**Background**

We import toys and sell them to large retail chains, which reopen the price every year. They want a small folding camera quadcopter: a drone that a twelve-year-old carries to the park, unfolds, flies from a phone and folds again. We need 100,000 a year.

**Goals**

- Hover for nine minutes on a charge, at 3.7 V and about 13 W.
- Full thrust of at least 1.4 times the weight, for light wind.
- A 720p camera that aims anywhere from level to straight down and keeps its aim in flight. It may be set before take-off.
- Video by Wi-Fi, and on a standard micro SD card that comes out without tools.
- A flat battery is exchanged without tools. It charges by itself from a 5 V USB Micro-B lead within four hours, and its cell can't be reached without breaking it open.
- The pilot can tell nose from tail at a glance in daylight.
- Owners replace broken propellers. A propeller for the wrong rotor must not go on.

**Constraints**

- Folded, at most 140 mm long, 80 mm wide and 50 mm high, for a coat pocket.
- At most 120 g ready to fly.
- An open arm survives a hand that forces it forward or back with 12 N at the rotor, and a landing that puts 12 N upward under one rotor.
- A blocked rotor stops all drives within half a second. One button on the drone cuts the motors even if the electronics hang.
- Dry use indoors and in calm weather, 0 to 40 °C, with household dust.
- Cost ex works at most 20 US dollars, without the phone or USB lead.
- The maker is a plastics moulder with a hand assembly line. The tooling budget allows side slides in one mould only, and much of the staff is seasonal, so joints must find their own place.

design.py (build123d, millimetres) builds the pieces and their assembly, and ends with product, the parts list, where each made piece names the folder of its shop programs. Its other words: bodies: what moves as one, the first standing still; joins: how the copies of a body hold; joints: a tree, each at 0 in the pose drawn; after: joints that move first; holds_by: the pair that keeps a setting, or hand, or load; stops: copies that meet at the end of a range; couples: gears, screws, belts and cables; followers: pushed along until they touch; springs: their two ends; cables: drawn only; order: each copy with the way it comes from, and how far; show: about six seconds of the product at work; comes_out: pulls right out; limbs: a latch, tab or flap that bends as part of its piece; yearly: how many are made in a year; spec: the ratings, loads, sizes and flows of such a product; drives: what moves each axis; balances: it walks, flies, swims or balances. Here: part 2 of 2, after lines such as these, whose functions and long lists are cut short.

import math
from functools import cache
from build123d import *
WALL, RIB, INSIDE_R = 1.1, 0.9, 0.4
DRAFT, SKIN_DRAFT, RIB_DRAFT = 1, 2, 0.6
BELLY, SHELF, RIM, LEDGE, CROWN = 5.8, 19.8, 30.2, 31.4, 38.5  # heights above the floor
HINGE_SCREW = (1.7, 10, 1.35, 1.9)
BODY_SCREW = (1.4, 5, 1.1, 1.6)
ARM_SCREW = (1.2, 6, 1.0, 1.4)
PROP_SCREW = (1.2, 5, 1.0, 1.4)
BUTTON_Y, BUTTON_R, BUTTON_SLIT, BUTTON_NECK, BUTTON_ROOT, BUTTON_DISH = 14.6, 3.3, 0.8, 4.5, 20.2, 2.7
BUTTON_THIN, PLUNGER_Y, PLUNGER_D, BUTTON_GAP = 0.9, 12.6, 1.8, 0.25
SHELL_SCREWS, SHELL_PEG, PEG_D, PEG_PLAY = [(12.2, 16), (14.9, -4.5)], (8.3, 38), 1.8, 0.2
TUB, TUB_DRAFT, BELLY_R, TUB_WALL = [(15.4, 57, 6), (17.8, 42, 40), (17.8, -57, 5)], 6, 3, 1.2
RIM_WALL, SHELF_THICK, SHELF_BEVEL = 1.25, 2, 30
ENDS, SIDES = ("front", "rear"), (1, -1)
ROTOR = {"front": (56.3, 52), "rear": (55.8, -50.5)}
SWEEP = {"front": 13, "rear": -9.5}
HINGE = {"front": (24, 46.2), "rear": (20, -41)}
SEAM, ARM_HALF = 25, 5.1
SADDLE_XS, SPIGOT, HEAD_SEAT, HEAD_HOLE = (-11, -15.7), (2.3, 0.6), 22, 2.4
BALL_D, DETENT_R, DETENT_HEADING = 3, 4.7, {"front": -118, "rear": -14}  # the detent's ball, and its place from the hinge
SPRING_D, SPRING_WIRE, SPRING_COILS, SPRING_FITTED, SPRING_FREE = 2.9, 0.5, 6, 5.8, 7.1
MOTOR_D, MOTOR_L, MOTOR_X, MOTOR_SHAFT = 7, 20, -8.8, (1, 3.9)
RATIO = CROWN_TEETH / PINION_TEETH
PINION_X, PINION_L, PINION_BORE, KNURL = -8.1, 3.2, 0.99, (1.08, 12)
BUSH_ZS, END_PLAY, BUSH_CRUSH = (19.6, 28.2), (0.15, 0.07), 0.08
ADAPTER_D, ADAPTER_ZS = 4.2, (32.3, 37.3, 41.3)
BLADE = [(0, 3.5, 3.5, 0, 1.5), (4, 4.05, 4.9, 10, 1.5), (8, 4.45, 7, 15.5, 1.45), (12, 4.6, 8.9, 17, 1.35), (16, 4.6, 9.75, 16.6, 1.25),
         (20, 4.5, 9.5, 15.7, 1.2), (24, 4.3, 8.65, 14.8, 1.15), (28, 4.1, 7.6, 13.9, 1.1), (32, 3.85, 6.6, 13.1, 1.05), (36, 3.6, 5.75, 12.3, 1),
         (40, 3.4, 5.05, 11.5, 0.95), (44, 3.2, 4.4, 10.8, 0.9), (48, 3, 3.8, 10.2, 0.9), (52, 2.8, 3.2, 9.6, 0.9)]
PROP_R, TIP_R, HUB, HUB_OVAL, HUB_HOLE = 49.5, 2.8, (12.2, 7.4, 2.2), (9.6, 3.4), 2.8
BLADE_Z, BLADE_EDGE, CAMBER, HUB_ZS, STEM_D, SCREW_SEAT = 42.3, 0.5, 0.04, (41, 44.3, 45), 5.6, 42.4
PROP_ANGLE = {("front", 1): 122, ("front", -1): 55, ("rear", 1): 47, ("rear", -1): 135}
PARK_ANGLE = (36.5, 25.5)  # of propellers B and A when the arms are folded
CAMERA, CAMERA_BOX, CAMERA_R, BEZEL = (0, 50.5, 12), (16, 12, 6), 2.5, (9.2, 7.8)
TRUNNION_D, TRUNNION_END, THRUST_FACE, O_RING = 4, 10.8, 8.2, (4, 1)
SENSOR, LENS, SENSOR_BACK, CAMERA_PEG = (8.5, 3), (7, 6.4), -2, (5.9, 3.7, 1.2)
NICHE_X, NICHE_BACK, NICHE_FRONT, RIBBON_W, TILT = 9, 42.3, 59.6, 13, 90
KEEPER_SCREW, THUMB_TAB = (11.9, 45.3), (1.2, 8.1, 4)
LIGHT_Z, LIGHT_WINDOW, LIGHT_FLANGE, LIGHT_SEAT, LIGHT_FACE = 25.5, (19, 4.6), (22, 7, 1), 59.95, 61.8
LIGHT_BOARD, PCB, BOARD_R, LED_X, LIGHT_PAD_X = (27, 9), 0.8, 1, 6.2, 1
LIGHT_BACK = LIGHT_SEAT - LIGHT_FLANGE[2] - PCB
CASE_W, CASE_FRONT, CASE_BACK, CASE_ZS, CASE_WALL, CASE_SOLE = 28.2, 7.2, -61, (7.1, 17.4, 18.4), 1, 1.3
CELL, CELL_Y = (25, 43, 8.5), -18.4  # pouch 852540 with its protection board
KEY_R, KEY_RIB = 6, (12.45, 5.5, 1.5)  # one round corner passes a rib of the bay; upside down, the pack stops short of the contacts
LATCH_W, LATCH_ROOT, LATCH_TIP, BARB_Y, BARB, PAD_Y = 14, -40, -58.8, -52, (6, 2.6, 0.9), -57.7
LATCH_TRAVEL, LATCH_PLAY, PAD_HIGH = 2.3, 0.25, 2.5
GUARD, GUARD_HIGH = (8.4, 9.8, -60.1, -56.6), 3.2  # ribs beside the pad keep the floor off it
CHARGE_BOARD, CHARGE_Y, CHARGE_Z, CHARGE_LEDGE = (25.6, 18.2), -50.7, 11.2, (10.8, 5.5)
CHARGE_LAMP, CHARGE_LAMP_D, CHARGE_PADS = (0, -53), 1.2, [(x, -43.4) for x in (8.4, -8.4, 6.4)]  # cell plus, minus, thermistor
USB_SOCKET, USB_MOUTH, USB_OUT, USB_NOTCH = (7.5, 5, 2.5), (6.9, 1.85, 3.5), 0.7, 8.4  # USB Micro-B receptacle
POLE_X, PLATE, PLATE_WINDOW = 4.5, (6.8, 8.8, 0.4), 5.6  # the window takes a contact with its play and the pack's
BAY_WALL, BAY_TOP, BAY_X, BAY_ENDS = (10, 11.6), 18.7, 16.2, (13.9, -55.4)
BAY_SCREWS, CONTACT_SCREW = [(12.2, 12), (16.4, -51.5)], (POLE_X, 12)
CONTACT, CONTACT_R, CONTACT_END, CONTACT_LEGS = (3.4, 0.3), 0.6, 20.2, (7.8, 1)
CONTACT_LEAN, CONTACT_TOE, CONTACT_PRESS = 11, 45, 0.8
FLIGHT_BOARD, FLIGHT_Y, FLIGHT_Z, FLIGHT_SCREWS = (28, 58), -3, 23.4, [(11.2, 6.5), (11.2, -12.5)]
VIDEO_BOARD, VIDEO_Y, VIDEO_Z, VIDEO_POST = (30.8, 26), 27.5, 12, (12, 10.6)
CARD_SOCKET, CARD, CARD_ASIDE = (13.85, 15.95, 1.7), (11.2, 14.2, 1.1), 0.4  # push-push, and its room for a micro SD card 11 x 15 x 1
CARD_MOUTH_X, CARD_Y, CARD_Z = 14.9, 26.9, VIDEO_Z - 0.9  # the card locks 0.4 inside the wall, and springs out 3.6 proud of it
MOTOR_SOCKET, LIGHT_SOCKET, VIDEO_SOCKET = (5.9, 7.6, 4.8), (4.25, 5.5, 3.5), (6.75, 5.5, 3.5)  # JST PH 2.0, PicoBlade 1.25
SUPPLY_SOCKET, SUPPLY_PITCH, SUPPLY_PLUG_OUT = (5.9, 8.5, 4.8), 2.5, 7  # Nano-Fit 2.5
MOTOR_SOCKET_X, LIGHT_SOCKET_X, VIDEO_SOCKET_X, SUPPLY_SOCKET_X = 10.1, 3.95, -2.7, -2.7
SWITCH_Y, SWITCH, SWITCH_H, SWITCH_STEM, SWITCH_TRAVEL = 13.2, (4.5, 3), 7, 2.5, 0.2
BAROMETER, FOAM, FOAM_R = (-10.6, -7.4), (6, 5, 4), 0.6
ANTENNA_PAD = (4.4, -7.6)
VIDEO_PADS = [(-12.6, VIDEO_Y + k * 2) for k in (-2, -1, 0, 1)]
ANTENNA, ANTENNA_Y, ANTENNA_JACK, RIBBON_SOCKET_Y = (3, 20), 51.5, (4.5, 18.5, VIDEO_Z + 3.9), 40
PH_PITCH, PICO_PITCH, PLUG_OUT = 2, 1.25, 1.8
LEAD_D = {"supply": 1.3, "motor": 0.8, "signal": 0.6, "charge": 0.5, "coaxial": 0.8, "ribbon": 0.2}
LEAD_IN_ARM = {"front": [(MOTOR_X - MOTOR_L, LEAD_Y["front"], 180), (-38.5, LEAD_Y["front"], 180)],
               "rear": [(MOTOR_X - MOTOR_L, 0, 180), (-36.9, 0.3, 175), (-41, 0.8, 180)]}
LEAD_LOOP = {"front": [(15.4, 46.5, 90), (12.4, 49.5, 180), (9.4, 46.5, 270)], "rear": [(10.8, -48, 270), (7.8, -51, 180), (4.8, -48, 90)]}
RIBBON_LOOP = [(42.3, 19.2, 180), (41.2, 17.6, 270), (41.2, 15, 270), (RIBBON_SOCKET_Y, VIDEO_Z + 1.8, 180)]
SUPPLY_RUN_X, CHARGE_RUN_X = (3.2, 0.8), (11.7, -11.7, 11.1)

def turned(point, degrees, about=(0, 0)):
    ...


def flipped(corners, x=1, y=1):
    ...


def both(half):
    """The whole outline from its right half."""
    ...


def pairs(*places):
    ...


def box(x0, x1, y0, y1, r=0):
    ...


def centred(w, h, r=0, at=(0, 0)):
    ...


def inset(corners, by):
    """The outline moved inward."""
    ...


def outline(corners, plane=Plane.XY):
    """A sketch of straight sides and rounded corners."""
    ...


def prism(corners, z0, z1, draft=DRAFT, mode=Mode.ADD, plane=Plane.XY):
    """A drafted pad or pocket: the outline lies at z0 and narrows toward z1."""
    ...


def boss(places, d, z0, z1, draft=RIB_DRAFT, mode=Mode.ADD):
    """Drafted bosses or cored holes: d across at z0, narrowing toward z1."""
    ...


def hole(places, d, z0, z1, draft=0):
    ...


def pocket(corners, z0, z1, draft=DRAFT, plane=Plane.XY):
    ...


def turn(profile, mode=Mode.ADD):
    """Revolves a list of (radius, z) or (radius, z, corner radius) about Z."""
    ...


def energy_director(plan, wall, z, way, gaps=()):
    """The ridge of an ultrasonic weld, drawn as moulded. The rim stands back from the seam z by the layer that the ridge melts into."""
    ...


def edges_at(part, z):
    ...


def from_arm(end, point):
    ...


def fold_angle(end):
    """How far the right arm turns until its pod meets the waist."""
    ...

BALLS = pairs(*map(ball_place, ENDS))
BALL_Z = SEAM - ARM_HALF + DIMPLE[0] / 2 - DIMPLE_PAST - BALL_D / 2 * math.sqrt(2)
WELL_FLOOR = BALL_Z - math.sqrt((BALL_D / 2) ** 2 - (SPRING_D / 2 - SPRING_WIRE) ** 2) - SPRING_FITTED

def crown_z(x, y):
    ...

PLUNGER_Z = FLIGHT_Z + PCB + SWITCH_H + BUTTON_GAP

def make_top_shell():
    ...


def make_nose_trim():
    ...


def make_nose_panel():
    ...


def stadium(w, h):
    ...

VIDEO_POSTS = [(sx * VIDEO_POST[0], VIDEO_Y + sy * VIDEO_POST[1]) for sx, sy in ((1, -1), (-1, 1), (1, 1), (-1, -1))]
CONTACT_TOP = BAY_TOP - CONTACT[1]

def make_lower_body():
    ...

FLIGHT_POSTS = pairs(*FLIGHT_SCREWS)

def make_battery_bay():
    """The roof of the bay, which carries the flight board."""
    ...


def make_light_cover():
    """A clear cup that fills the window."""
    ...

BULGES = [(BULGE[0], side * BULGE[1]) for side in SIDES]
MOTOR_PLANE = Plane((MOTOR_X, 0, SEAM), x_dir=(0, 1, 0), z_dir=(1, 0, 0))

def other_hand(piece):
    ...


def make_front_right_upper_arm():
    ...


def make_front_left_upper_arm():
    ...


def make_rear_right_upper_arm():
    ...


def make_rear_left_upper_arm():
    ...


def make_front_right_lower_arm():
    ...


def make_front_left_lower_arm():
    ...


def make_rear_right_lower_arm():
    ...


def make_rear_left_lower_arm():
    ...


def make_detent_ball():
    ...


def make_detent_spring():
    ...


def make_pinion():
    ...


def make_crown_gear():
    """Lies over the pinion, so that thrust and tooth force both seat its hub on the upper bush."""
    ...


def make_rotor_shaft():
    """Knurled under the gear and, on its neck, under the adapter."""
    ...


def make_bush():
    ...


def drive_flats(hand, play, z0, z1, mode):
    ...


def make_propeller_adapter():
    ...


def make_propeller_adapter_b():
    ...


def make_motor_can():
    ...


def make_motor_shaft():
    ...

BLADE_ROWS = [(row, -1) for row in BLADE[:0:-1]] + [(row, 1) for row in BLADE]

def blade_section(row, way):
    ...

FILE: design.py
@cache
def propeller(hand):
    """Turns clockwise, seen from above; the straight edge leads. Its socket takes the adapter of that hand."""
    lead, trail = BLADE[-2][1] + 0.15, BLADE[-2][2] + 0.15
    tips = [(PROP_R - 20, -15, 0), (PROP_R - 5, -lead - 0.5, 0), (PROP_R, -lead, TIP_R), (PROP_R, trail, TIP_R), (PROP_R - 5, trail + 1, 0), (PROP_R - 20, 15, 0)]
    with BuildPart() as part:
        loft([blade_section(row, way) for row, way in BLADE_ROWS])
        prism(tips + flipped(tips, -1, -1), ADAPTER_ZS[0], HUB_ZS[2] + 1, 0, Mode.INTERSECT)
        with BuildPart() as hub:
            prism(both([(0, HUB[1] / 2 + 0.25, 3.4), (HUB[0] / 2, HUB[2] - 0.6, 1.9), (HUB[0] / 2, 0.6 - HUB[2], 1.9), (0, -HUB[1] / 2 - 0.25, 3.4)]), HUB_ZS[0], HUB_ZS[1], 0)
            fillet(edges_at(hub, HUB_ZS[1]), 0.4)
            prism(stadium(*HUB_OVAL), HUB_ZS[1], HUB_ZS[2], 5)
            fillet(edges_at(hub, HUB_ZS[2]), 0.25)
            boss([(0, 0)], STEM_D, HUB_ZS[0], ADAPTER_ZS[1], DRAFT)
        drive_flats(hand, 0.1, ADAPTER_ZS[1], ADAPTER_ZS[2], Mode.SUBTRACT)
        hole([(0, 0)], HUB_HOLE, HUB_ZS[2], SCREW_SEAT, DRAFT)
        hole([(0, 0)], PROP_SCREW[3], SCREW_SEAT, ADAPTER_ZS[2])
    return part.part


def make_propeller_a():
    return propeller("A")


def make_propeller_b():
    return other_hand(propeller("B"))


# ---------------------------------------------------------------- camera

CAMERA_PEGS = [(CAMERA_PEG[0], CAMERA_PEG[1]), (-CAMERA_PEG[0], -CAMERA_PEG[1])]
CAMERA_PLAN = centred(*CAMERA_BOX[:2], CAMERA_R + 0.5)


def camera_half(way):
    """Half of the housing, with half of each trunnion; z is the line of sight."""
    w, h, deep = CAMERA_BOX
    with BuildPart() as room:
        prism(inset(CAMERA_PLAN, WALL), 0, way * (deep - WALL))
        fillet(edges_at(room, way * (deep - WALL)), CAMERA_R - WALL)
        for side in SIDES:  # ribs that clamp the module, and corners that key it
            pocket(flipped(box(LENS[0] / 2 + 0.1, LENS[0] / 2 + 0.2 + WALL, -h, h), side), way * deep, SENSOR_BACK + SENSOR[1] * (way > 0), RIB_DRAFT)
            pocket(flipped(box(SENSOR[0] / 2 - 0.02, w, 2.4, h), side, side), way * deep, 0, RIB_DRAFT)
    with BuildPart() as part:
        prism(CAMERA_PLAN, 0, way * deep, SKIN_DRAFT)
        fillet(edges_at(part, way * deep), CAMERA_R)
        for d, end in ((O_RING[0] + 2.6 * O_RING[1], THRUST_FACE), (TRUNNION_D, TRUNNION_END)):
            Cylinder(d / 2, 2 * end, rotation=(0, 90, 0))
        split(bisect_by=Plane.XY, keep=Keep.TOP if way > 0 else Keep.BOTTOM)
        add(room.part, mode=Mode.SUBTRACT)
    return part.part


def make_camera_front():
    with BuildPart() as part:
        add(camera_half(1))
        boss([(0, 0)], BEZEL[0] + 0.4, CAMERA_BOX[2] - 0.8, BEZEL[1], SKIN_DRAFT)
        hole([(0, 0)], LENS[0] + 0.1, 1.5, BEZEL[1])
        prism(box(-THUMB_TAB[0] / 2, THUMB_TAB[0] / 2, CAMERA_BOX[1] / 2 - 0.8, THUMB_TAB[1]), 0, THUMB_TAB[2], RIB_DRAFT)  # stops it looking straight down
        hole(CAMERA_PEGS, CAMERA_PEG[2] + 0.05, 0, 2)
        energy_director(CAMERA_PLAN, WALL, 0, -1)
    return part.part


def make_camera_back():
    with BuildPart() as part:
        add(camera_half(-1))
        boss(CAMERA_PEGS, CAMERA_PEG[2], 0, 1.5, DRAFT)
        pocket(centred(RIBBON_W, 1.2, 0.4), -CAMERA_BOX[2], SENSOR_BACK, 0)  # passes the ribbon's 12.5 wide end
    return part.part


def make_camera_module():
    with BuildPart() as part:
        prism(centred(SENSOR[0], SENSOR[0], 0.4), SENSOR_BACK, SENSOR_BACK + SENSOR[1], 0)
        face = SENSOR_BACK + SENSOR[1] + LENS[1]
        boss([(0, 0)], LENS[0], SENSOR_BACK + SENSOR[1], face, 0)
        hole([(0, 0)], LENS[0] - 1.6, face, face - 0.7, 55)
        with Locations((0, 0, face - 2.8)):
            Sphere(2.5)
    return part.part


def make_o_ring():
    with BuildPart() as part:
        Torus((O_RING[0] + O_RING[1]) / 2, O_RING[1] / 2)
    return part.part


ANTENNA_Z = SHELF + WALL + 0.6 + ANTENNA[0] / 2


def make_camera_keeper():
    """Roofs the niche, holds the trunnions down and carries the Wi-Fi antenna."""
    x, y = KEEPER_SCREW
    with BuildPart() as finger:
        prism(box(NICHE_X + 0.05, NICHE_X + TUB_WALL + 0.1, CAMERA[1] - TRUNNION_D / 2 - 0.1, CAMERA[1] + TRUNNION_D / 2 + 0.1), SHELF, CAMERA[2] + 1.2)
        with Locations(CAMERA):
            Cylinder(TRUNNION_D / 2 + 0.1, 2 * TRUNNION_END, rotation=(0, 90, 0), mode=Mode.SUBTRACT)
    with BuildPart() as part:
        prism(both([(NICHE_X + 1.4, NICHE_FRONT - 0.1, 1), (NICHE_X + 1.4, y + 2.6, 0.5), (x + 2.2, y + 2.6, 1.5), (x + 2.2, NICHE_BACK - 1, 1.5)]), SHELF, SHELF + WALL)
        add(finger.part)
        add(finger.part.mirror(Plane.YZ))
        prism(centred(4, WALL, at=(0, CAMERA[1] + BEZEL[1] - WALL / 2)), SHELF, CAMERA[2] + BEZEL[0] / 2 + 0.17)  # stops the camera level
        for side in SIDES:
            prism(centred(WALL, ANTENNA[0] + 2, at=(side * ANTENNA[1] / 3, ANTENNA_Y)), SHELF + WALL, ANTENNA_Z - 0.2)
        with Locations((0, ANTENNA_Y, ANTENNA_Z)):
            Cylinder(ANTENNA[0] / 2 + 0.02, ANTENNA[1], rotation=(0, 90, 0), mode=Mode.SUBTRACT)
        hole(pairs(KEEPER_SCREW), BODY_SCREW[3], SHELF, SHELF + WALL)
    return part.part


def make_antenna():
    with BuildPart() as part:
        Cylinder(ANTENNA[0] / 2, ANTENNA[1], rotation=(0, 90, 0))
        fillet(part.edges().filter_by(GeomType.CIRCLE), 0.5)
    return part.part


# ---------------------------------------------------------------- battery

CASE = [(-CASE_W / 2, CASE_BACK, 2), (CASE_W / 2, CASE_BACK, 2), (CASE_W / 2, CASE_FRONT, KEY_R), (-CASE_W / 2, CASE_FRONT, 2)]
CASE_FLOOR = CASE_ZS[0] + CASE_SOLE
PLATE_Y = CASE_FRONT - CASE_WALL - 0.1
POLE_WINDOWS = [centred(PLATE_WINDOW, 3, at=(side * POLE_X, CASE_FRONT)) for side in SIDES]
USB_WINDOW = centred(USB_NOTCH, 3, at=(0, CASE_BACK))
USB_Y, USB_Z = CHARGE_Y - CHARGE_BOARD[1] / 2 - USB_OUT, CHARGE_Z + PCB
LATCH_STOPS = pairs((LATCH_W / 2 - 1, LATCH_TIP + 1))
CHARGE_LEDGE_YS = [CHARGE_Y + way * CHARGE_LEDGE[1] for way in SIDES]


def make_battery_case():
    bottom, top, _ = CASE_ZS
    with BuildPart() as room:
        prism(inset(CASE, CASE_WALL), top, CASE_FLOOR, RIB_DRAFT)
        for side in SIDES:
            pocket(flipped(box(POLE_X - 0.55, POLE_X + 0.55, CELL_Y + CELL[1] / 2 + 0.2, PLATE_Y - PLATE[2]), side), bottom, top - 3, RIB_DRAFT)  # backs a plate
            pocket(flipped(box(POLE_X + PLATE[0] / 2, POLE_X + PLATE[0] / 2 + 1.1, PLATE_Y - 1.5, CASE_FRONT), side), bottom, top - 3, RIB_DRAFT)
        pocket(box(PLATE[0] / 2 - POLE_X, POLE_X - PLATE[0] / 2, PLATE_Y - 1, CASE_FRONT), bottom, top - 3, RIB_DRAFT)
        back = CELL_Y - CELL[1] / 2 - 0.4
        for side in SIDES:
            pocket(flipped(box(LATCH_W / 2 + 2, CASE_W, back - 1.15, back), side), bottom, top - 3, RIB_DRAFT)  # between cell and charge board
            for y in CHARGE_LEDGE_YS:
                pocket(flipped(box(CHARGE_LEDGE[0], CASE_W, y - WALL / 2, y + WALL / 2), side), bottom, CHARGE_Z, 0)  # carries that board
    with BuildPart() as part:
        prism(CASE, top, bottom)
        fillet(edges_at(part, bottom), 0.8)
        add(room.part, mode=Mode.SUBTRACT)
        for window in POLE_WINDOWS:
            pocket(window, top, CASE_FLOOR, RIB_DRAFT)
        pocket(USB_WINDOW, top, USB_Z - 0.3, RIB_DRAFT)
        with BuildSketch(Plane.XY.offset(bottom)):  # the latch is a tongue of the floor
            add(outline(box(-LATCH_W / 2 - 1, LATCH_W / 2 + 1, LATCH_TIP - 1, LATCH_ROOT)))
            add(outline(box(-LATCH_W / 2, LATCH_W / 2, LATCH_TIP, LATCH_ROOT)), mode=Mode.SUBTRACT)
        extrude(amount=CASE_SOLE, mode=Mode.SUBTRACT)
        barb = [(BARB_Y, bottom, 0), (BARB_Y, bottom - BARB[2], 0), (BARB_Y + 0.6, bottom - BARB[2], 0), (BARB_Y + BARB[1], bottom, 0)]
        extrude(outline(barb, Plane.YZ), BARB[0] / 2, both=True)
        prism(centred(LATCH_W - 0.6, 2, 0.8, (0, PAD_Y)), bottom, bottom - PAD_HIGH, 10)  # finger pad
        boss(LATCH_STOPS, 1.4, CASE_FLOOR, CHARGE_Z - LATCH_TRAVEL, 0)  # they meet the charge board before the tongue is overbent
        for side in SIDES:
            prism(flipped(box(*GUARD, 0.5), side), bottom, bottom - GUARD_HIGH, SKIN_DRAFT)
        energy_director(CASE, CASE_WALL, top, 1, [inset(window, -0.3) for window in (*POLE_WINDOWS, USB_WINDOW)])
    return part.part


def make_battery_lid():
    _, seam, top = CASE_ZS
    with BuildPart() as part:
        prism(CASE, seam, top)
        x = CASE_W / 2 - CASE_WALL - 0.05
        for side in SIDES:  # lips that find the case
            prism(flipped(box(x - RIB, x, CASE_BACK + 3, CASE_FRONT - KEY_R), side), seam, seam - 0.9)
        prism(box(-8, 8, CASE_BACK + CASE_WALL + 0.05, CASE_BACK + CASE_WALL + 0.05 + RIB), seam, seam - 0.9)
        prism(box(0.15 - USB_NOTCH / 2, USB_NOTCH / 2 - 0.15, CASE_BACK + 0.1, CASE_BACK + CASE_WALL + 0.2), seam, USB_Z + USB_SOCKET[2] + 0.4)  # closes the notch over the socket
        for x, y in LATCH_STOPS + pairs((CHARGE_LEDGE[0] + 0.3, CHARGE_LEDGE_YS[0])):  # hold the charge board down
            prism(centred(WALL + 0.1, 2, at=(x, y)), seam, USB_Z + 0.05, RIB_DRAFT)
        hole([CHARGE_LAMP], CHARGE_LAMP_D, seam, top)
    return part.part


def make_battery_cell():
    with BuildPart() as part:
        Box(*CELL, align=(Align.CENTER, Align.CENTER, Align.MIN))
        fillet(part.edges().filter_by(Axis.Y), 1.5)
    return part.part


PLATE_R, PLATE_HOLE = 0.5, (1.2, 2.5)  # for the cell's lead: diameter, and height above the middle


def make_battery_plate():
    with BuildPart() as part:
        with BuildSketch():
            RectangleRounded(*PLATE[:2], PLATE_R)
            with Locations((0, PLATE_HOLE[1])):
                Circle(PLATE_HOLE[0] / 2, mode=Mode.SUBTRACT)
        extrude(amount=PLATE[2])
    return part.part


CONTACT_BENDS = (90 - CONTACT_LEAN, CONTACT_TOE)
CONTACT_TAB = CONTACT_END - (PLATE_Y - 0.02 + CONTACT_R + CONTACT[1] + CONTACT_LEGS[0] * math.sin(math.radians(CONTACT_LEAN)))
CONTACT_HOLES = [(1.2, CONTACT_END - 1.2), (BODY_SCREW[3], CONTACT_SCREW[1])]  # diameter and y, for the lead and the screw


def make_bay_contact():
    """A leaf whose tab is screwed into a notch of the bay's wall, and is long enough to lie there by itself. Drawn as it sits on the battery's plate; free, it stands CONTACT_PRESS further."""
    w, t = CONTACT
    with BuildPart() as part:
        with BuildSketch(Plane.YZ):
            with BuildLine():
                ends = []
                for out in (0, t):
                    line = PolarLine((CONTACT_END, CONTACT_TOP + out), CONTACT_TAB, 180)
                    ends.append(line @ 0)
                    for angle, run in zip(CONTACT_BENDS, CONTACT_LEGS):
                        arc = JernArc(line @ 1, line % 1, CONTACT_R + out, angle)
                        line = Line(arc @ 1, arc @ 1 + (arc % 1) * run)
                    ends.append(line @ 1)
                Line(ends[0], ends[2])
                Line(ends[1], ends[3])
            make_face()
        extrude(amount=w / 2, both=True)
        for d, y in CONTACT_HOLES:
            hole([(0, y)], d, CONTACT_TOP, BAY_TOP)
    return part.part


# ---------------------------------------------------------------- boards and fittings

def bare_board(size, holes=()):
    with BuildPart() as part:
        with BuildSketch():
            RectangleRounded(*size, BOARD_R)
            for x, y in holes:
                with Locations((x, y)):
                    Circle(BODY_SCREW[3] / 2, mode=Mode.SUBTRACT)
        extrude(amount=PCB)
    return part.part


FLIGHT_HOLES = [(x, y - FLIGHT_Y) for x, y in FLIGHT_POSTS]
VIDEO_HOLES = [(x, y - VIDEO_Y) for x, y in VIDEO_POSTS[:2]]


def make_flight_board():
    return bare_board(FLIGHT_BOARD, FLIGHT_HOLES)


def make_video_board():
    return bare_board(VIDEO_BOARD, VIDEO_HOLES)


def make_light_board():
    return bare_board(LIGHT_BOARD)


def make_charge_board():
    return bare_board(CHARGE_BOARD)


def make_charge_socket():
    """USB Micro-B; its mouth is at the origin and faces -y."""
    (w, deep, high), (mouth_w, mouth_h, mouth_deep) = USB_SOCKET, USB_MOUTH
    mouth = both([(mouth_w / 2, (high + mouth_h) / 2, 0.3), (mouth_w / 2, high / 2 - 0.15, 0.3), (mouth_w / 2 - 0.75, (high - mouth_h) / 2, 0.3)])
    with BuildPart() as part:
        extrude(outline(inset(mouth, (mouth_h - high) / 2), Plane.XZ), -deep)
        extrude(outline(mouth, Plane.XZ), -mouth_deep, mode=Mode.SUBTRACT)
        extrude(outline(centred(5, 0.6, at=(0, high / 2 + 0.35)), Plane.XZ.offset(-mouth_deep)), mouth_deep - 0.8)
    return part.part


def make_card_socket():
    """Its mouth is at the origin and faces +y."""
    with BuildPart() as part:
        Box(*CARD_SOCKET, align=(Align.CENTER, Align.MAX, Align.MIN))
        extrude(outline(centred(CARD[0], CARD[2], at=(CARD_ASIDE, VIDEO_Z - CARD_Z)), Plane.XZ), CARD[1], mode=Mode.SUBTRACT)
    return part.part


def make_barometer_foam():
    with BuildPart() as part:
        prism(centred(*FOAM[:2], FOAM_R), 0, FOAM[2], 0)
    return part.part


def socket_mouth(size):
    w, deep, high = size
    return centred(w - 1, high - 1, at=(0, high / 2)), 0.6 * deep


def socket(size):
    """A side-entry header; its mouth is at the origin and faces +y, with a keyway in its roof."""
    mouth, deep = socket_mouth(size)
    with BuildPart() as part:
        Box(*size, align=(Align.CENTER, Align.MAX, Align.MIN))
        extrude(outline(mouth, Plane.XZ), deep, mode=Mode.SUBTRACT)
        extrude(outline(centred(size[0] / 3, 1, at=(0, size[2] - 0.5)), Plane.XZ), deep, mode=Mode.SUBTRACT)
    return part.part


def plug(size, out=PLUG_OUT):
    mouth, deep = socket_mouth(size)
    with BuildPart() as part:
        extrude(outline(inset(mouth, -0.015), Plane.XZ), deep)  # a friction lock
        extrude(outline(centred(size[0] / 3 - 0.1, 0.9, at=(0, size[2] - 0.5)), Plane.XZ), deep - 0.5)
        extrude(outline(inset(mouth, -0.4), Plane.XZ), -out)
    return part.part


def make_power_switch():
    with BuildPart() as part:
        prism(centred(SWITCH[0], SWITCH[0], 0.3), 0, SWITCH[1], 0)
        hole([(0, 0)], SWITCH_STEM + 0.1, SWITCH[1], 1.5 - SWITCH_TRAVEL)
    return part.part


def make_power_switch_stem():
    with BuildPart() as part:
        boss([(0, 0)], SWITCH_STEM, 1.5, SWITCH_H, 0)
    return part.part


def tapping_screw(size):
    d, length = size[:2]
    r, high = 0.95 * d, 0.83 * d
    with BuildPart() as part:
        turn([(0, -length), (0.09 * d, -length), (d / 2, 0.8 * d - length), (d / 2, 0), (r, 0), (r, high, 0.35 * d), (0, high)])
        for arms in ((1.1 * d, 0.25 * d), (0.25 * d, 1.1 * d)):
            pocket(centred(*arms), high, high / 2, 0)
    return part.part


# ---------------------------------------------------------------- places

CORNERS = [(end, side) for end in ENDS for side in SIDES]
NAMES = {(end, side): f"{end} {'right' if side > 0 else 'left'}" for end, side in CORNERS}
CLOCKWISE, ANTICLOCKWISE = [("front", -1), ("rear", 1)], [("front", 1), ("rear", -1)]
UPSIDE_DOWN = Rotation(180, 0, 0)


def arm_place(end, side):
    return Location((side * ROTOR[end][0], ROTOR[end][1], 0), (0, 0, 90 - side * (90 - SWEEP[end])))


def motor_place(end, side, x=MOTOR_X):
    return arm_place(end, side) * MOTOR_PLANE.offset(x - MOTOR_X).location


def prop_place(end, side):
    return Location((side * ROTOR[end][0], ROTOR[end][1], 0), (0, 0, PROP_ANGLE[end, side]))


def socket_place(x, way=1):
    return Location((x, FLIGHT_Y + way * FLIGHT_BOARD[1] / 2, FLIGHT_Z + PCB), (0, 0, 90 - 90 * way))


def light_place(way, y):
    return Rotation(0, 0, 90 - 90 * way) * Location((0, y, LIGHT_Z), (-90, 0, 0))

MOTOR_SOCKETS = [socket_place(side * MOTOR_SOCKET_X, 1 if end == "front" else -1) for end, side in CORNERS]
LIGHT_SOCKETS = [socket_place(LIGHT_SOCKET_X, way) for way in SIDES]
CAMERA_PLACE = Location(CAMERA, (-90, 0, 0))
SWITCH_PLACE = Location((0, SWITCH_Y, FLIGHT_Z + PCB))

if __name__ == "__main__":
    can, motor_shaft, pinion, gear, shaft, bush = make_motor_can(), make_motor_shaft(), make_pinion(), make_crown_gear(), make_rotor_shaft(), make_bush()
    adapter, adapter_b, ball, spring = make_propeller_adapter(), make_propeller_adapter_b(), make_detent_ball(), make_detent_spring()
    o_ring, light_cover, light_board = make_o_ring(), make_light_cover(), make_light_board()
    contact, plate, propeller_b = make_bay_contact(), make_battery_plate(), make_propeller_b()
    hinge_screw, body_screw, arm_screw, prop_screw = map(tapping_screw, (HINGE_SCREW, BODY_SCREW, ARM_SCREW, PROP_SCREW))
    motor_socket, motor_plug, light_socket, light_plug = socket(MOTOR_SOCKET), plug(MOTOR_SOCKET), socket(LIGHT_SOCKET), plug(LIGHT_SOCKET)
    assembly = Compound(children=[
        make_lower_body(),  # Lower body-1
        make_top_shell(),  # Top shell-1
        make_nose_panel(),  # Nose panel-1
        make_nose_trim(),  # Nose trim-1
        make_battery_bay(),  # Battery bay-1
        arm_place("front", 1) * make_front_right_upper_arm(),  # Front right upper arm-1
        arm_place("front", 1) * make_front_right_lower_arm(),  # Front right lower arm-1
        arm_place("front", -1) * make_front_left_upper_arm(),  # Front left upper arm-1
        arm_place("front", -1) * make_front_left_lower_arm(),  # Front left lower arm-1
        arm_place("rear", 1) * make_rear_right_upper_arm(),  # Rear right upper arm-1
        arm_place("rear", 1) * make_rear_right_lower_arm(),  # Rear right lower arm-1
        arm_place("rear", -1) * make_rear_left_upper_arm(),  # Rear left upper arm-1
        arm_place("rear", -1) * make_rear_left_lower_arm(),  # Rear left lower arm-1
        *[motor_place(*c) * can for c in CLOCKWISE],  # Motor A
        *[motor_place(*c) * motor_shaft for c in CLOCKWISE],  # Motor A shaft
        *[motor_place(*c) * can for c in ANTICLOCKWISE],  # Motor B
        *[motor_place(*c) * motor_shaft for c in ANTICLOCKWISE],  # Motor B shaft
        *[motor_place(*c, PINION_X) * pinion for c in CORNERS],  # Pinion
        *[arm_place(*c) * gear for c in CORNERS],  # Crown gear
        *[arm_place(*c) * shaft for c in CORNERS],  # Rotor shaft
        *[arm_place(*c) * Pos(0, 0, z) * bush for c in CORNERS for z in BUSH_ZS],  # Bush
        *[prop_place(*c) * adapter for c in CLOCKWISE],  # Propeller adapter
        *[prop_place(*c) * adapter_b for c in ANTICLOCKWISE],  # Propeller adapter B
        *[prop_place(*c) * make_propeller_a() for c in CLOCKWISE],  # Propeller A
        *[prop_place(*c) * propeller_b for c in ANTICLOCKWISE],  # Propeller B
        *[prop_place(*c) * Pos(0, 0, SCREW_SEAT) * prop_screw for c in CORNERS],  # Propeller screw
        *[arm_place(*c) * Pos(x, y, HEAD_SEAT) * UPSIDE_DOWN * arm_screw for c in CORNERS for x, y in BULGES],  # Arm screw
        *[Pos(x, y, SHELF - SHELF_THICK) * UPSIDE_DOWN * hinge_screw for x, y in pairs(*HINGE.values())],  # Hinge screw
        *[Pos(x, y, WELL_FLOOR) * spring for x, y in BALLS],  # Detent spring
        *[Pos(x, y, BALL_Z) * ball for x, y in BALLS],  # Detent ball
        *[Pos(x, y, RIM) * UPSIDE_DOWN * body_screw for x, y in pairs(*SHELL_SCREWS)],  # Shell screw
        *[Pos(x, y, SHELF - 0.1) * body_screw for x, y in pairs(*BAY_SCREWS)],  # Bay screw
        *[Pos(x, y, BAY_TOP) * body_screw for x, y in pairs(CONTACT_SCREW)],  # Contact screw
        *[Pos(x, y, FLIGHT_Z + PCB) * body_screw for x, y in FLIGHT_POSTS],  # Board screw
        *[Pos(x, y, VIDEO_Z + PCB) * body_screw for x, y in VIDEO_POSTS[:2]],  # Board screw
        *[Pos(x, y, SHELF + WALL) * body_screw for x, y in pairs(KEEPER_SCREW)],  # Keeper screw
        CAMERA_PLACE * make_camera_front(),  # Camera front-1
        CAMERA_PLACE * make_camera_back(),  # Camera back-1
        CAMERA_PLACE * make_camera_module(),  # Camera module-1
        *[Location((side * (THRUST_FACE + NICHE_X) / 2, *CAMERA[1:]), (0, 90, 0)) * o_ring for side in SIDES],  # O-ring
        make_camera_keeper(),  # Camera keeper-1
        Pos(0, ANTENNA_Y, ANTENNA_Z) * make_antenna(),  # Wi-Fi antenna-1
        *[light_place(way, LIGHT_BACK + PCB) * light_cover for way in SIDES],  # Light cover
        *[light_place(way, LIGHT_BACK) * light_board for way in SIDES],  # Light board
        Pos(0, VIDEO_Y, VIDEO_Z) * make_video_board(),  # Video board-1
        Location((CARD_MOUTH_X, CARD_Y - CARD_ASIDE, VIDEO_Z), (180, 0, -90)) * make_card_socket(),  # Card socket-1
        Pos(0, FLIGHT_Y, FLIGHT_Z) * make_flight_board(),  # Flight board-1
        Pos(*BAROMETER, FLIGHT_Z + PCB) * make_barometer_foam(),  # Barometer foam-1
        SWITCH_PLACE * make_power_switch(),  # Power switch-1
        SWITCH_PLACE * make_power_switch_stem(),  # Power switch stem-1
        *[place * motor_socket for place in MOTOR_SOCKETS],  # Motor socket
        *[place * motor_plug for place in MOTOR_SOCKETS],  # Motor plug
        *[place * light_socket for place in LIGHT_SOCKETS],  # Light socket
        *[place * light_plug for place in LIGHT_SOCKETS],  # Light plug
        socket_place(VIDEO_SOCKET_X) * socket(VIDEO_SOCKET),  # Video socket-1
        socket_place(VIDEO_SOCKET_X) * plug(VIDEO_SOCKET),  # Video plug-1
        socket_place(SUPPLY_SOCKET_X, -1) * socket(SUPPLY_SOCKET),  # Supply socket-1
        socket_place(SUPPLY_SOCKET_X, -1) * plug(SUPPLY_SOCKET, SUPPLY_PLUG_OUT),  # Supply plug-1
        *[Pos(side * POLE_X, 0, 0) * contact for side in SIDES],  # Bay contact
        make_battery_case(),  # Battery case-1
        make_battery_lid(),  # Battery lid-1
        Pos(0, CELL_Y, CASE_FLOOR) * make_battery_cell(),  # Battery cell-1
        *[Location((side * POLE_X, PLATE_Y, CASE_FLOOR + PLATE[1] / 2), (90, 0, 0)) * plate for side in SIDES],  # Battery plate
        Pos(0, CHARGE_Y, CHARGE_Z) * make_charge_board(),  # Charge board-1
        Pos(0, USB_Y, USB_Z) * make_charge_socket(),  # Charge socket-1
    ])


# ---------------------------------------------------------------- product

BLACK = "#3b3d44 plastic"
KNOCK = 12  # newtons, of a hand that forces an arm or of a hard landing on one foot
ADAPTERS = {"A": "Propeller adapter", "B": "Propeller adapter B"}
UP, DOWN, FORWARD, BACK = [0, 0, 1], [0, 0, -1], [0, 1, 0], [0, -1, 0]
FOLD = {end: round(abs(fold_angle(end)), 1) for end in ENDS}
LATCH_LIFT = round(math.degrees(math.atan2(BARB[2] + 0.3, LATCH_ROOT - BARB_Y)), 1)
DETENT_LIFT = round(BALL_Z + BALL_D / 2 - (SEAM - ARM_HALF), 2)
BUTTON_PUSH = round(math.degrees(math.atan2(SWITCH_TRAVEL + BUTTON_GAP, BUTTON_ROOT - PLUNGER_Y)), 1)


def made(name, material="ABS", finish=BLACK, **more):
    return {name: {"folder": name.lower().replace(" ", "_"), "material": material, "finish": finish, **more}}


def bought(name, sold_as, material, finish, grams):
    return {name: {"bought": sold_as, "material": material, "finish": finish, "grams": grams}}


def screws(size, *names):
    return {name: {"bought": f"TAPPING {size[0]}x{size[1]}", "finish": "blackened steel"} for name in names}


def copies(name, first, last):
    return [f"{name}-{k}" for k in range(first, last + 1)]


def parts_of(corner):
    """The copies that make up one arm and its drive."""
    k, name = CORNERS.index(corner) + 1, NAMES[corner].capitalize()
    hand, n = ("A", CLOCKWISE.index(corner) + 1) if corner in CLOCKWISE else ("B", ANTICLOCKWISE.index(corner) + 1)
    return dict(upper=f"{name} upper arm-1", lower=f"{name} lower arm-1", can=f"Motor {hand}-{n}", motor_shaft=f"Motor {hand} shaft-{n}", pinion=f"Pinion-{k}",
                gear=f"Crown gear-{k}", shaft=f"Rotor shaft-{k}", lower_bush=f"Bush-{2 * k - 1}", upper_bush=f"Bush-{2 * k}", adapter=f"{ADAPTERS[hand]}-{n}",
                propeller=f"Propeller {hand}-{n}", screw=f"Propeller screw-{k}", screws=copies("Arm screw", 2 * k - 1, 2 * k), socket=f"Motor socket-{k}", plug=f"Motor plug-{k}",
                ball=f"Detent ball-{k}", spring=f"Detent spring-{k}")


def on_arm(corner, x, y, z):
    """A point of an arm's frame, in the product."""
    x, y = from_arm(corner[0], (x, y))
    return [corner[1] * x, y, z]


def along_arm(corner, x, y):
    x, y = turned((x, y), SWEEP[corner[0]])
    return [corner[1] * x, y, 0]


def put(*names, way=UP, travel=40, **more):
    return {"put": list(names), "from": way, "travel": travel, **more}


bodies, joins, joints, stops, couples, springs, followers, drives, arm_groups = {"frame": ["Lower body-1"]}, [], [], [], [], [], [], [], []
for corner in CORNERS:
    (end, side), name, p = corner, NAMES[corner], parts_of(corner)
    arm, rotor, motor, fold, detent = (f"{name} {word}" for word in ("arm", "rotor", "motor", "fold", "detent"))
    spin = -1 if corner in CLOCKWISE else 1
    bodies[arm] = [p["upper"], p["lower"], p["can"], p["lower_bush"], p["upper_bush"], *p["screws"]]  # the can is squeezed between the halves' saddles
    bodies[rotor] = [p["gear"], p["shaft"], p["adapter"], p["propeller"], p["screw"]]  # flats carry the torque; the screw locks itself in the thread it forms
    bodies[motor] = [p["motor_shaft"], p["pinion"]]
    bodies[detent] = [p["ball"]]
    joins += [[p["pinion"], p["motor_shaft"], "press"], [p["gear"], p["shaft"], "press"], [p["adapter"], p["shaft"], "press"], [p["lower_bush"], p["lower"], "press"],
              [p["upper_bush"], p["upper"], "press"], [p["can"], p["lower"], "glue"], [p["socket"], "Flight board-1", "solder"],
              [p["plug"], p["socket"], "press"]]  # a friction lock that pulls out by hand
    joints += [{"name": fold, "type": "hinge", "on": "frame", "moves": arm, "at": [side * HINGE[end][0], HINGE[end][1], SEAM],
                "axis": [0, 0, math.copysign(1, side * fold_angle(end))], "range": [0, FOLD[end]], "holds_by": [p["ball"], p["lower"]]},
               {"name": rotor, "type": "hinge", "on": arm, "moves": rotor, "at": on_arm(corner, 0, 0, SEAM), "axis": [0, 0, spin]},
               {"name": motor, "type": "hinge", "on": arm, "moves": motor, "at": on_arm(corner, MOTOR_X, 0, SEAM), "axis": along_arm(corner, spin, 0)}]
    stops += [{"joint": fold, "at": at, "between": [p["lower"], "Lower body-1"]} for at in (0, FOLD[end])]
    couples += [{"follows": motor, "drive": rotor, "ratio": RATIO, "between": [p["pinion"], p["gear"]]}]
    # The greased ball presses with 10 N on the dimple's flank and 14 N between the dimples. It holds the arm on its stop with 47 mN m, and with friction
    # lets go at about 100 mN m, 3 N at the pod; the rotor's torque and the arm's weight ask 7. It also shuts the root's halves, and seats them on the lid.
    x, y = BALLS[CORNERS.index(corner)]
    joints += [{"name": detent, "type": "slide", "on": "frame", "moves": detent, "at": [x, y, BALL_Z], "axis": DOWN, "range": [0, DETENT_LIFT]}]
    springs += [{"copy": p["spring"], "from": ["frame", [x, y, WELL_FLOOR]], "to": [detent, [x, y, WELL_FLOOR + SPRING_FITTED]]}]
    followers += [{"joint": detent, "between": [p["ball"], p["lower"]], "toward": -1}]
    # 0.55 mN m an ampere, 4:1 at 85%. Hovering: 27 g at 8,500 rpm, 1.1 A and 1.9 mN m. Full, on 3.5 V: 44 g at 11,000 rpm, 1.8 A and 3.15 mN m
    drives += [{"joint": rotor, "by": [p["can"], p["motor_shaft"]], "rated": 0.0019, "peak": 0.0031, "speed": 66000, "brake": False}]
    outward = along_arm(corner, 1, 0)
    arm_groups += [
        {"group": motor, "steps": [{"put": [p["can"], p["motor_shaft"]]}, put(p["pinion"], way=outward, travel=6)]},
        {"group": rotor, "steps": [{"put": [p["gear"]]}, put(p["shaft"], travel=15)]},
        {"group": f"{name} cap", "steps": [{"put": [p["upper"]]}, put(p["upper_bush"], way=DOWN, travel=8)]},
        {"group": arm, "steps": [{"put": [p["lower"]]}, put(p["lower_bush"], travel=8), put(f"@{motor}", travel=20), put(f"@{rotor}", travel=12), put(f"@{name} cap", travel=15),
                                 put(*p["screws"], way=DOWN, travel=12), put(p["adapter"], travel=8)]}]

bodies["camera"] = ["Camera front-1", "Camera back-1", "Camera module-1", "O-ring-1", "O-ring-2"]
bodies["battery"] = ["Battery case-1", "Battery lid-1", "Battery cell-1", "Battery plate-1", "Battery plate-2", "Charge board-1", "Charge socket-1"]
bodies["switch stem"] = ["Power switch stem-1"]
MOTOR = "coreless brushed motor 720 (7 x 20, shaft 1, knurled), 3.7 V, 17500 rpm/V, 0.55 ohm, 1.1 A, 1.8 A peak"
TACT_SWITCH = "tactile switch TL3305C 4.5 x 4.5 x 7, 12 V 50 mA"


def lead(d, colour, *points):
    return {"d": d, "finish": f"{colour} plastic", "through": [list(point) for point in points]}


def level(way, side, z):
    return [("frame", [side * x, y, z], [side * turned((1, 0), heading)[0], turned((1, 0), heading)[1], 0]) for x, y, heading in way]


def motor_lead(corner, pole):
    """From the motor's end cap past the hinge post, out of the arm's root, and through a slack loop to its plug."""
    (end, side), arm, way = corner, f"{NAMES[corner]} arm", 1 if corner[0] == "front" else -1
    z = SEAM + pole * LEAD_D["motor"] * 0.6
    inside = [(arm, on_arm(corner, x, y, z), along_arm(corner, *turned((1, 0), heading))) for x, y, heading in LEAD_IN_ARM[end]]
    loop = level(LEAD_LOOP[end], side, z)
    colour = (("blue", "red") if corner in CLOCKWISE else ("black", "white"))[pole > 0]
    return lead(LEAD_D["motor"], colour, *inside, *loop, ("frame", plug_end(side * MOTOR_SOCKET_X + way * pole * PH_PITCH / 2, way, MOTOR_SOCKET), [0, -way, 0]))


def plug_end(x, way, size, out=PLUG_OUT):
    return [x, FLIGHT_Y + way * (FLIGHT_BOARD[1] / 2 + out), FLIGHT_Z + PCB + size[2] / 2]


def light_lead(way, pole):
    x, ahead = LIGHT_SOCKET_X + way * pole * PICO_PITCH / 2, [0, way, 0]
    return lead(LEAD_D["signal"], POLES[pole], ("frame", plug_end(x, way, LIGHT_SOCKET), ahead), ("frame", [x - LIGHT_SOCKET_X / 2, way * 47, LIGHT_Z + 2.5], ahead),
                ("frame", [way * pole * LIGHT_PAD_X, way * LIGHT_BACK, LIGHT_Z], ahead))


def video_lead(pin, colour):
    x, pad = VIDEO_SOCKET_X + (1.5 - pin) * PICO_PITCH, VIDEO_PADS[pin]
    return lead(LEAD_D["signal"], colour, ("frame", plug_end(x, 1, VIDEO_SOCKET), FORWARD), ("frame", [x - 1.5, 31.5 + pin / 2, FLIGHT_Z - 1], [-0.5, 0, -1]),
                ("frame", [pad[0] + 1.5, pad[1] + 1, VIDEO_Z + 5], [-1, -0.7, -1]), ("frame", [*pad, VIDEO_Z + PCB], DOWN))


def supply_leads(side):
    """From the cell to a plate, and from a contact over the bay's roof and round the flight board's rear edge to the plug."""
    d, x, run_x, z = LEAD_D["supply"], side * POLE_X, SUPPLY_RUN_X[SIDES.index(side)], CASE_FLOOR + PLATE[1] / 2 + PLATE_HOLE[1]
    end, low = plug_end(SUPPLY_SOCKET_X + side * SUPPLY_PITCH / 2, -1, SUPPLY_SOCKET, SUPPLY_PLUG_OUT), SHELF + d / 2
    bow = [(run_x + end[0]) / 2, end[1] - 3 * d, (low + end[2]) / 2]
    return [lead(d, POLES[side], ("battery", [x, CELL_Y + CELL[1] / 2, z], FORWARD), ("battery", [x, PLATE_Y - PLATE[2], z], FORWARD)),
            lead(d, POLES[side], ("frame", [x, CONTACT_HOLES[0][1], BAY_TOP + d / 2], [0, -1, 0.5]), ("frame", [x, CONTACT_SCREW[1], low + d / 2], BACK),
                 ("frame", [run_x, FLIGHT_Y, low], BACK), ("frame", [run_x, end[1], low], BACK), ("frame", bow, [end[0] - run_x, 0, end[2] - low]), ("frame", end, FORWARD))]


def charge_lead(k, colour):
    """From the cell's protection board along the cell's shoulder to the charge board."""
    x, z = CHARGE_RUN_X[k], (CASE_FLOOR + CELL[2] + CASE_ZS[1]) / 2
    return lead(LEAD_D["charge"], colour, *[("battery", [x, CELL_Y + way * CELL[1] / 2, z], BACK) for way in SIDES], ("battery", [*CHARGE_PADS[k], USB_Z], DOWN))


def parked(folded):
    """The arms open (0) or folded (1), with the propellers turned so that they pass each other."""
    pose = {}
    for (end, side), name in NAMES.items():
        spin, angle = (-1, PARK_ANGLE[1]) if (end, side) in CLOCKWISE else (1, PARK_ANGLE[0])
        turn_by = (angle - PROP_ANGLE[end, side] + 90) % 180 - 90
        pose |= {f"{name} fold": folded * FOLD[end], f"{name} rotor": round(spin * (turn_by - folded * side * fold_angle(end)), 1)}
    return pose


POLES = {1: "red", -1: "black"}
# Supply rails
#   VBUS, 5 V, 0.3 A: the pack's micro USB socket, for charger U1 of the charge board (4.2 V, 0.28 A, from 0 to 45 C); three leads to the cell and its thermistor
#   CELL, 3.7 V, 3.5 A in flight and 7.6 A peak: cell with its protection board, plates, bay contacts, two 22 AWG leads to plug J1 (8 A) of the flight board
#   VBAT: the same, behind main switch Q6, for all that follows
#   +3V0, 60 mA: regulator U5 of the flight board, fed from CELL and enabled with Q6, for controller, receiver, inertial sensor and barometer
#   +3V3, 300 mA, +2V8 and +1V2, 30 mA each: regulators U2 to U4 of the video board, for Wi-Fi module, card and camera
# Loads and inputs
#   four motors, 1.8 A at full speed: MOSFETs Q1 to Q4 (5 A, 20 A in pulses) with flyback diodes; two 28 AWG leads each through the arm's hinge to plugs J3 to J6
#   their currents: shunts R16 to R19, read in every pulse; the controller holds each motor to 2 A (blocked, it would draw 6) and stops all after 0.2 s at that limit
#   nose and tail lights, 16 mA each: MOSFET Q5; two leads each from plugs J7 and J8
#   video board, 0.3 A: four leads from plug J9 (VBAT, ground, enable, serial); camera: ribbon to its J2; Wi-Fi antenna: coaxial lead to the module's jack
#   power button SW1: latch U6, which starts off and turns Q6 on or off at each press, so that it cuts the drives without the controller; fed from CELL through filter R21, C16
#   inertial sensor U2 and barometer U3: on the flight board; receiver U4: a quarter-wave wire
cables = [
    *[motor_lead(corner, pole) for corner in CORNERS for pole in POLES],
    *[cable for side in SIDES for cable in supply_leads(side)],
    *[charge_lead(k, colour) for k, colour in enumerate(("red", "black", "white"))],
    *[light_lead(way, pole) for way in SIDES for pole in POLES],
    *[video_lead(pin, colour) for pin, colour in enumerate(("red", "black", "yellow", "white"))],
    lead(LEAD_D["ribbon"], "orange", ("camera", [0, CAMERA[1] + SENSOR_BACK, CAMERA[2]], BACK), ("camera", [0, CAMERA[1] - CAMERA_BOX[2] + 0.2, CAMERA[2]], BACK),
         *[("frame", [0, y, z], [0, *turned((1, 0), heading)]) for y, z, heading in RIBBON_LOOP]),
    lead(LEAD_D["coaxial"], "grey", ("frame", list(ANTENNA_JACK), [0, 1, 0.1]), ("frame", [8, VIDEO_Y + 7, SHELF - 0.5], [0.4, 1, 0.5]),
         ("frame", [ANTENNA[1] / 2 + 4, ANTENNA_Y - 4, ANTENNA_Z], FORWARD), ("frame", [ANTENNA[1] / 2, ANTENNA_Y, ANTENNA_Z], [-1, 0, 0])),
    lead(LEAD_D["signal"], "white", ("frame", [*ANTENNA_PAD, FLIGHT_Z + PCB], UP), ("frame", [ANTENNA_PAD[0], ANTENNA_PAD[1] - 4, FLIGHT_Z + PCB + 7], BACK),
         ("frame", [ANTENNA_PAD[0], ANTENNA_PAD[1] - 26, FLIGHT_Z + PCB + 7], BACK))]

product = {
    "name": "Folding camera quadcopter",
    "yearly": 100000,
    "pieces": {
        **made("Lower body"), **made("Top shell"), **made("Nose panel"), **made("Nose trim", finish="#ecebf0 plastic"), **made("Battery bay"),
        **{k: v for name in NAMES.values() for half in ("upper", "lower") for k, v in made(f"{name.capitalize()} {half} arm").items()},
        **made("Pinion", "PA6", "white plastic"), **made("Crown gear", "acetal (POM)", "white plastic"), **made("Rotor shaft", "stainless steel 420", "stainless steel 420"),
        **made(ADAPTERS["A"], "acetal (POM)"), **made(ADAPTERS["B"], "acetal (POM)"), **made("Propeller A", "PP"), **made("Propeller B", "PP"),
        **made("Detent spring", "spring steel", "steel"), "Detent ball": {"bought": f"BALL {BALL_D}"},
        **made("Camera front"), **made("Camera back"), **made("Camera keeper"), **made("Light cover", "PC", "clear"),
        **made("Battery case"), **made("Battery lid"), **made("Battery plate", "brass C260", "gold"), **made("Bay contact", "phosphor bronze", "gold", flexible=True),
        **made("Flight board", "FR4", "blue"), **made("Video board", "FR4", "green"), **made("Light board", "FR4", "white"), **made("Charge board", "FR4", "green"),
        **made("Barometer foam", "foam", "black foam"),
        **bought("Motor A", MOTOR + ", red and blue leads", "steel", "nickel", 3.7), **bought("Motor A shaft", MOTOR + ", red and blue leads", "steel", "steel", 0.13),
        **bought("Motor B", MOTOR + ", black and white leads", "steel", "nickel", 3.7), **bought("Motor B shaft", MOTOR + ", black and white leads", "steel", "steel", 0.13),
        **bought("Bush", "oiled sintered bronze bush ISO 2795 1.5 x 4 x 2", "sintered bronze", "bronze", 0.14),
        **bought("Camera module", "720p camera module with lens and 24-way ribbon, 2.8 V 0.15 W", "PC", "black plastic", 0.9),
        **bought("Wi-Fi antenna", "2.4 GHz sleeve antenna with 0.8 lead and MHF III (W.FL) plug", "PVC", "black plastic", 0.5),
        **bought("Battery cell", "lithium polymer cell 852540, 3.7 V 750 mAh 25C, with 10 A protection board and thermistor", "aluminium", "aluminium", 19.5),
        **bought("Power switch", TACT_SWITCH, "PA6", "black plastic", 0.15), **bought("Power switch stem", TACT_SWITCH, "PA6", "black plastic", 0.03),
        **bought("Motor socket", "JST S2B-PH-K header, 2 way, 2 A", "PA6", "white plastic", 0.16), **bought("Motor plug", "JST PHR-2 plug, 2 way, 2 A", "PA6", "white plastic", 0.12),
        **bought("Light socket", "Molex 53048-0210 header, 2 way, 1 A", "PA6", "white plastic", 0.06), **bought("Light plug", "Molex 51021-0200 plug, 2 way, 1 A", "PA6", "white plastic", 0.04),
        **bought("Video socket", "Molex 53048-0410 header, 4 way, 1 A", "PA6", "white plastic", 0.1), **bought("Video plug", "Molex 51021-0400 plug, 4 way, 1 A", "PA6", "white plastic", 0.07),
        **bought("Supply socket", "Molex Nano-Fit 105313-1102 header, 2 way, 8 A", "PA6", "black plastic", 0.35), **bought("Supply plug", "Molex Nano-Fit 105307-1202 plug, 2 way, 8 A", "PA6", "black plastic", 0.4),
        **bought("Card socket", "Hirose DM3AT-SF-PEJM5 push-push micro SD socket", "steel", "steel", 0.45), **bought("Charge socket", "Molex 105017-0001 USB Micro-B receptacle", "steel", "steel", 0.2),
        "O-ring": {"bought": "ORING 4x1", "material": "rubber NBR"},
        **screws(HINGE_SCREW, "Hinge screw"), **screws(ARM_SCREW, "Arm screw"), **screws(PROP_SCREW, "Propeller screw"), **screws(BODY_SCREW, "Shell screw", "Bay screw", "Contact screw", "Board screw", "Keeper screw"),
    },
    "bodies": bodies,
    "joins": joins + [
        ["Nose trim-1", "Nose panel-1", "glue"], ["Wi-Fi antenna-1", "Camera keeper-1", "glue"],
        ["Camera front-1", "Camera back-1", "weld"], ["Battery lid-1", "Battery case-1", "weld"],  # ultrasonic; the horn melts a bead on the camera's front and on the case
        ["Battery cell-1", "Battery case-1", "glue"], ["Barometer foam-1", "Flight board-1", "glue"],  # double-sided tape
        *[[f"{name} socket-{k}", "Flight board-1", "solder"] for name, k in (("Light", 1), ("Light", 2), ("Video", 1), ("Supply", 1))],
        *[[f"{name} plug-{k}", f"{name} socket-{k}", "press"] for name, k in (("Light", 1), ("Light", 2), ("Video", 1), ("Supply", 1))],  # friction locks
        ["Power switch-1", "Flight board-1", "solder"], ["Card socket-1", "Video board-1", "solder"], ["Charge socket-1", "Charge board-1", "solder"]],
    "joints": joints + [
        {"name": "camera tilt", "type": "hinge", "on": "frame", "moves": "camera", "at": CAMERA, "axis": [-1, 0, 0], "range": [0, TILT], "holds_by": ["O-ring-1", "Lower body-1"]},
        {"name": "battery", "type": "slide", "on": "frame", "moves": "battery", "at": [0, CELL_Y, CASE_FLOOR], "axis": BACK, "range": [0, 70], "comes_out": True,
         "after": {"battery latch": LATCH_LIFT}, "holds_by": ["battery latch", "Lower body-1"]},
        {"name": "switch", "type": "slide", "on": "frame", "moves": "switch stem", "at": [0, SWITCH_Y, PLUNGER_Z], "axis": DOWN, "range": [0, SWITCH_TRAVEL]}],
    "stops": stops + [{"joint": "camera tilt", "at": 0, "between": ["Camera front-1", "Camera keeper-1"]},
                      {"joint": "camera tilt", "at": TILT, "between": ["Camera front-1", "Lower body-1"]},
                      {"joint": "battery", "at": 0, "between": ["Battery case-1", "Lower body-1"]}],
    "couples": couples,
    "springs": springs,
    "limbs": [
        {"name": "battery latch", "of": "Battery case-1", "box": [[-LATCH_W / 2 - 0.4, LATCH_TIP - 0.4, 0], [LATCH_W / 2 + 0.4, LATCH_ROOT, CHARGE_Z - LATCH_TRAVEL + 0.2]],
         "at": [0, LATCH_ROOT, CASE_FLOOR - CASE_SOLE / 2], "axis": [-1, 0, 0], "range": [0, LATCH_LIFT]},
        {"name": "button", "of": "Top shell-1", "box": [[-BUTTON_R - 0.1, BUTTON_Y - BUTTON_R - 0.1, PLUNGER_Z - 0.2], [BUTTON_R + 0.1, BUTTON_ROOT - 0.5, CROWN + 1]],
         "at": [0, BUTTON_ROOT, crown_z(0, BUTTON_ROOT) - BUTTON_THIN / 2], "axis": [1, 0, 0], "range": [0, BUTTON_PUSH]}],
    "followers": followers + [{"joint": "switch", "between": ["Power switch stem-1", "button"], "toward": -1}],
    "drives": drives,
    "balances": True,
    "cables": cables,
    "order": [
        *arm_groups,
        {"group": "camera", "steps": [{"put": ["Camera front-1"]}, put("Camera module-1", way=BACK, travel=12), put("Camera back-1", way=BACK, travel=8),
                                      put("O-ring-1", way=[1, 0, 0], travel=5), put("O-ring-2", way=[-1, 0, 0], travel=5)]},
        {"group": "flight board", "steps": [{"put": ["Flight board-1"]}, put(*copies("Motor socket", 1, 4), *copies("Light socket", 1, 2), "Video socket-1", "Supply socket-1", travel=8),
                                            put("Power switch-1", "Power switch stem-1", travel=8), put("Barometer foam-1", travel=8)]},
        {"group": "lid", "steps": [{"put": ["Nose panel-1"]}, put("Nose trim-1", travel=10), put("Top shell-1", travel=20), put(*copies("Shell screw", 1, 4), way=DOWN, travel=15)]},
        {"group": "video board", "steps": [{"put": ["Video board-1"]}, put("Card socket-1", way=DOWN, travel=5)]},
        {"group": "charge board", "steps": [{"put": ["Charge board-1"]}, put("Charge socket-1", travel=5)]},
        {"group": "battery", "steps": [{"put": ["Battery case-1"]}, put(*copies("Battery plate", 1, 2), travel=12), put("Battery cell-1", travel=12), put("@charge board", travel=12),
                                       put("Battery lid-1", travel=8)]},
        {"put": ["Lower body-1"]},
        put("@video board"), put(*copies("Board screw", 5, 6)),
        put("@camera"), put("Camera keeper-1"), put(*copies("Keeper screw", 1, 2)),
        *[{"put": [f"Light cover-{k}"], "path": [[0, -way * 2.6, 0], [0, 0, 15]]} for k, way in zip((1, 2), SIDES)],
        put(*copies("Light board", 1, 2)), put("Wi-Fi antenna-1"),
        put(*copies("Bay contact", 1, 2)), put(*copies("Contact screw", 1, 2)),  # they come with their leads and plug
        put("Battery bay-1"), put(*copies("Bay screw", 1, 4)), put("@flight board"), put(*copies("Board screw", 1, 4)),
        put(*copies("Detent spring", 1, 4)), put(*copies("Detent ball", 1, 4)),
        *[put(f"@{name} arm") for name in NAMES.values()],
        {"put": ["Motor plug-1", "Motor plug-2", "Light plug-1", "Video plug-1"], "path": [[0, 5, 0], [0, 0, 15]]},
        {"put": ["Motor plug-3", "Motor plug-4", "Light plug-2"], "path": [[0, -5, 0], [0, 0, 15]]},
        {"put": ["Supply plug-1"], "path": [[0, -6, 0], [0, 0, 15]]},
        put("@lid"), put(*copies("Hinge screw", 1, 4), way=DOWN, travel=25),
        put(*copies("Propeller A", 1, 2), *copies("Propeller B", 1, 2), travel=10), put(*copies("Propeller screw", 1, 4), travel=10),
        put("@battery", way=BACK, travel=75)],
    "show": [
        {"move": parked(0), "seconds": 0.4}, {"move": parked(1), "seconds": 1.1}, {"move": parked(0), "seconds": 1.1},
        {"move": {"camera tilt": 60}, "seconds": 0.5},
        {"move": {"button": BUTTON_PUSH}, "seconds": 0.2}, {"move": {"button": 0}, "light": True, "seconds": 0.2},
        {"move": {f"{name} rotor": 1440 for name in NAMES.values()}, "seconds": 2.5, "steady": True}],
    "spec": {"grams": 105, "size": [None, None, HUB_ZS[2]], "volts": 3.7, "watts": 13, "run_hours": 0.15,
             "loads": [*[{"joint": f"{end} right fold", "newtons": KNOCK} for end in ENDS],
                       {"on": "Rear right lower arm-1", "newtons": KNOCK, "way": UP, "at": on_arm(("rear", 1), 0, 0, 0)}]},
}
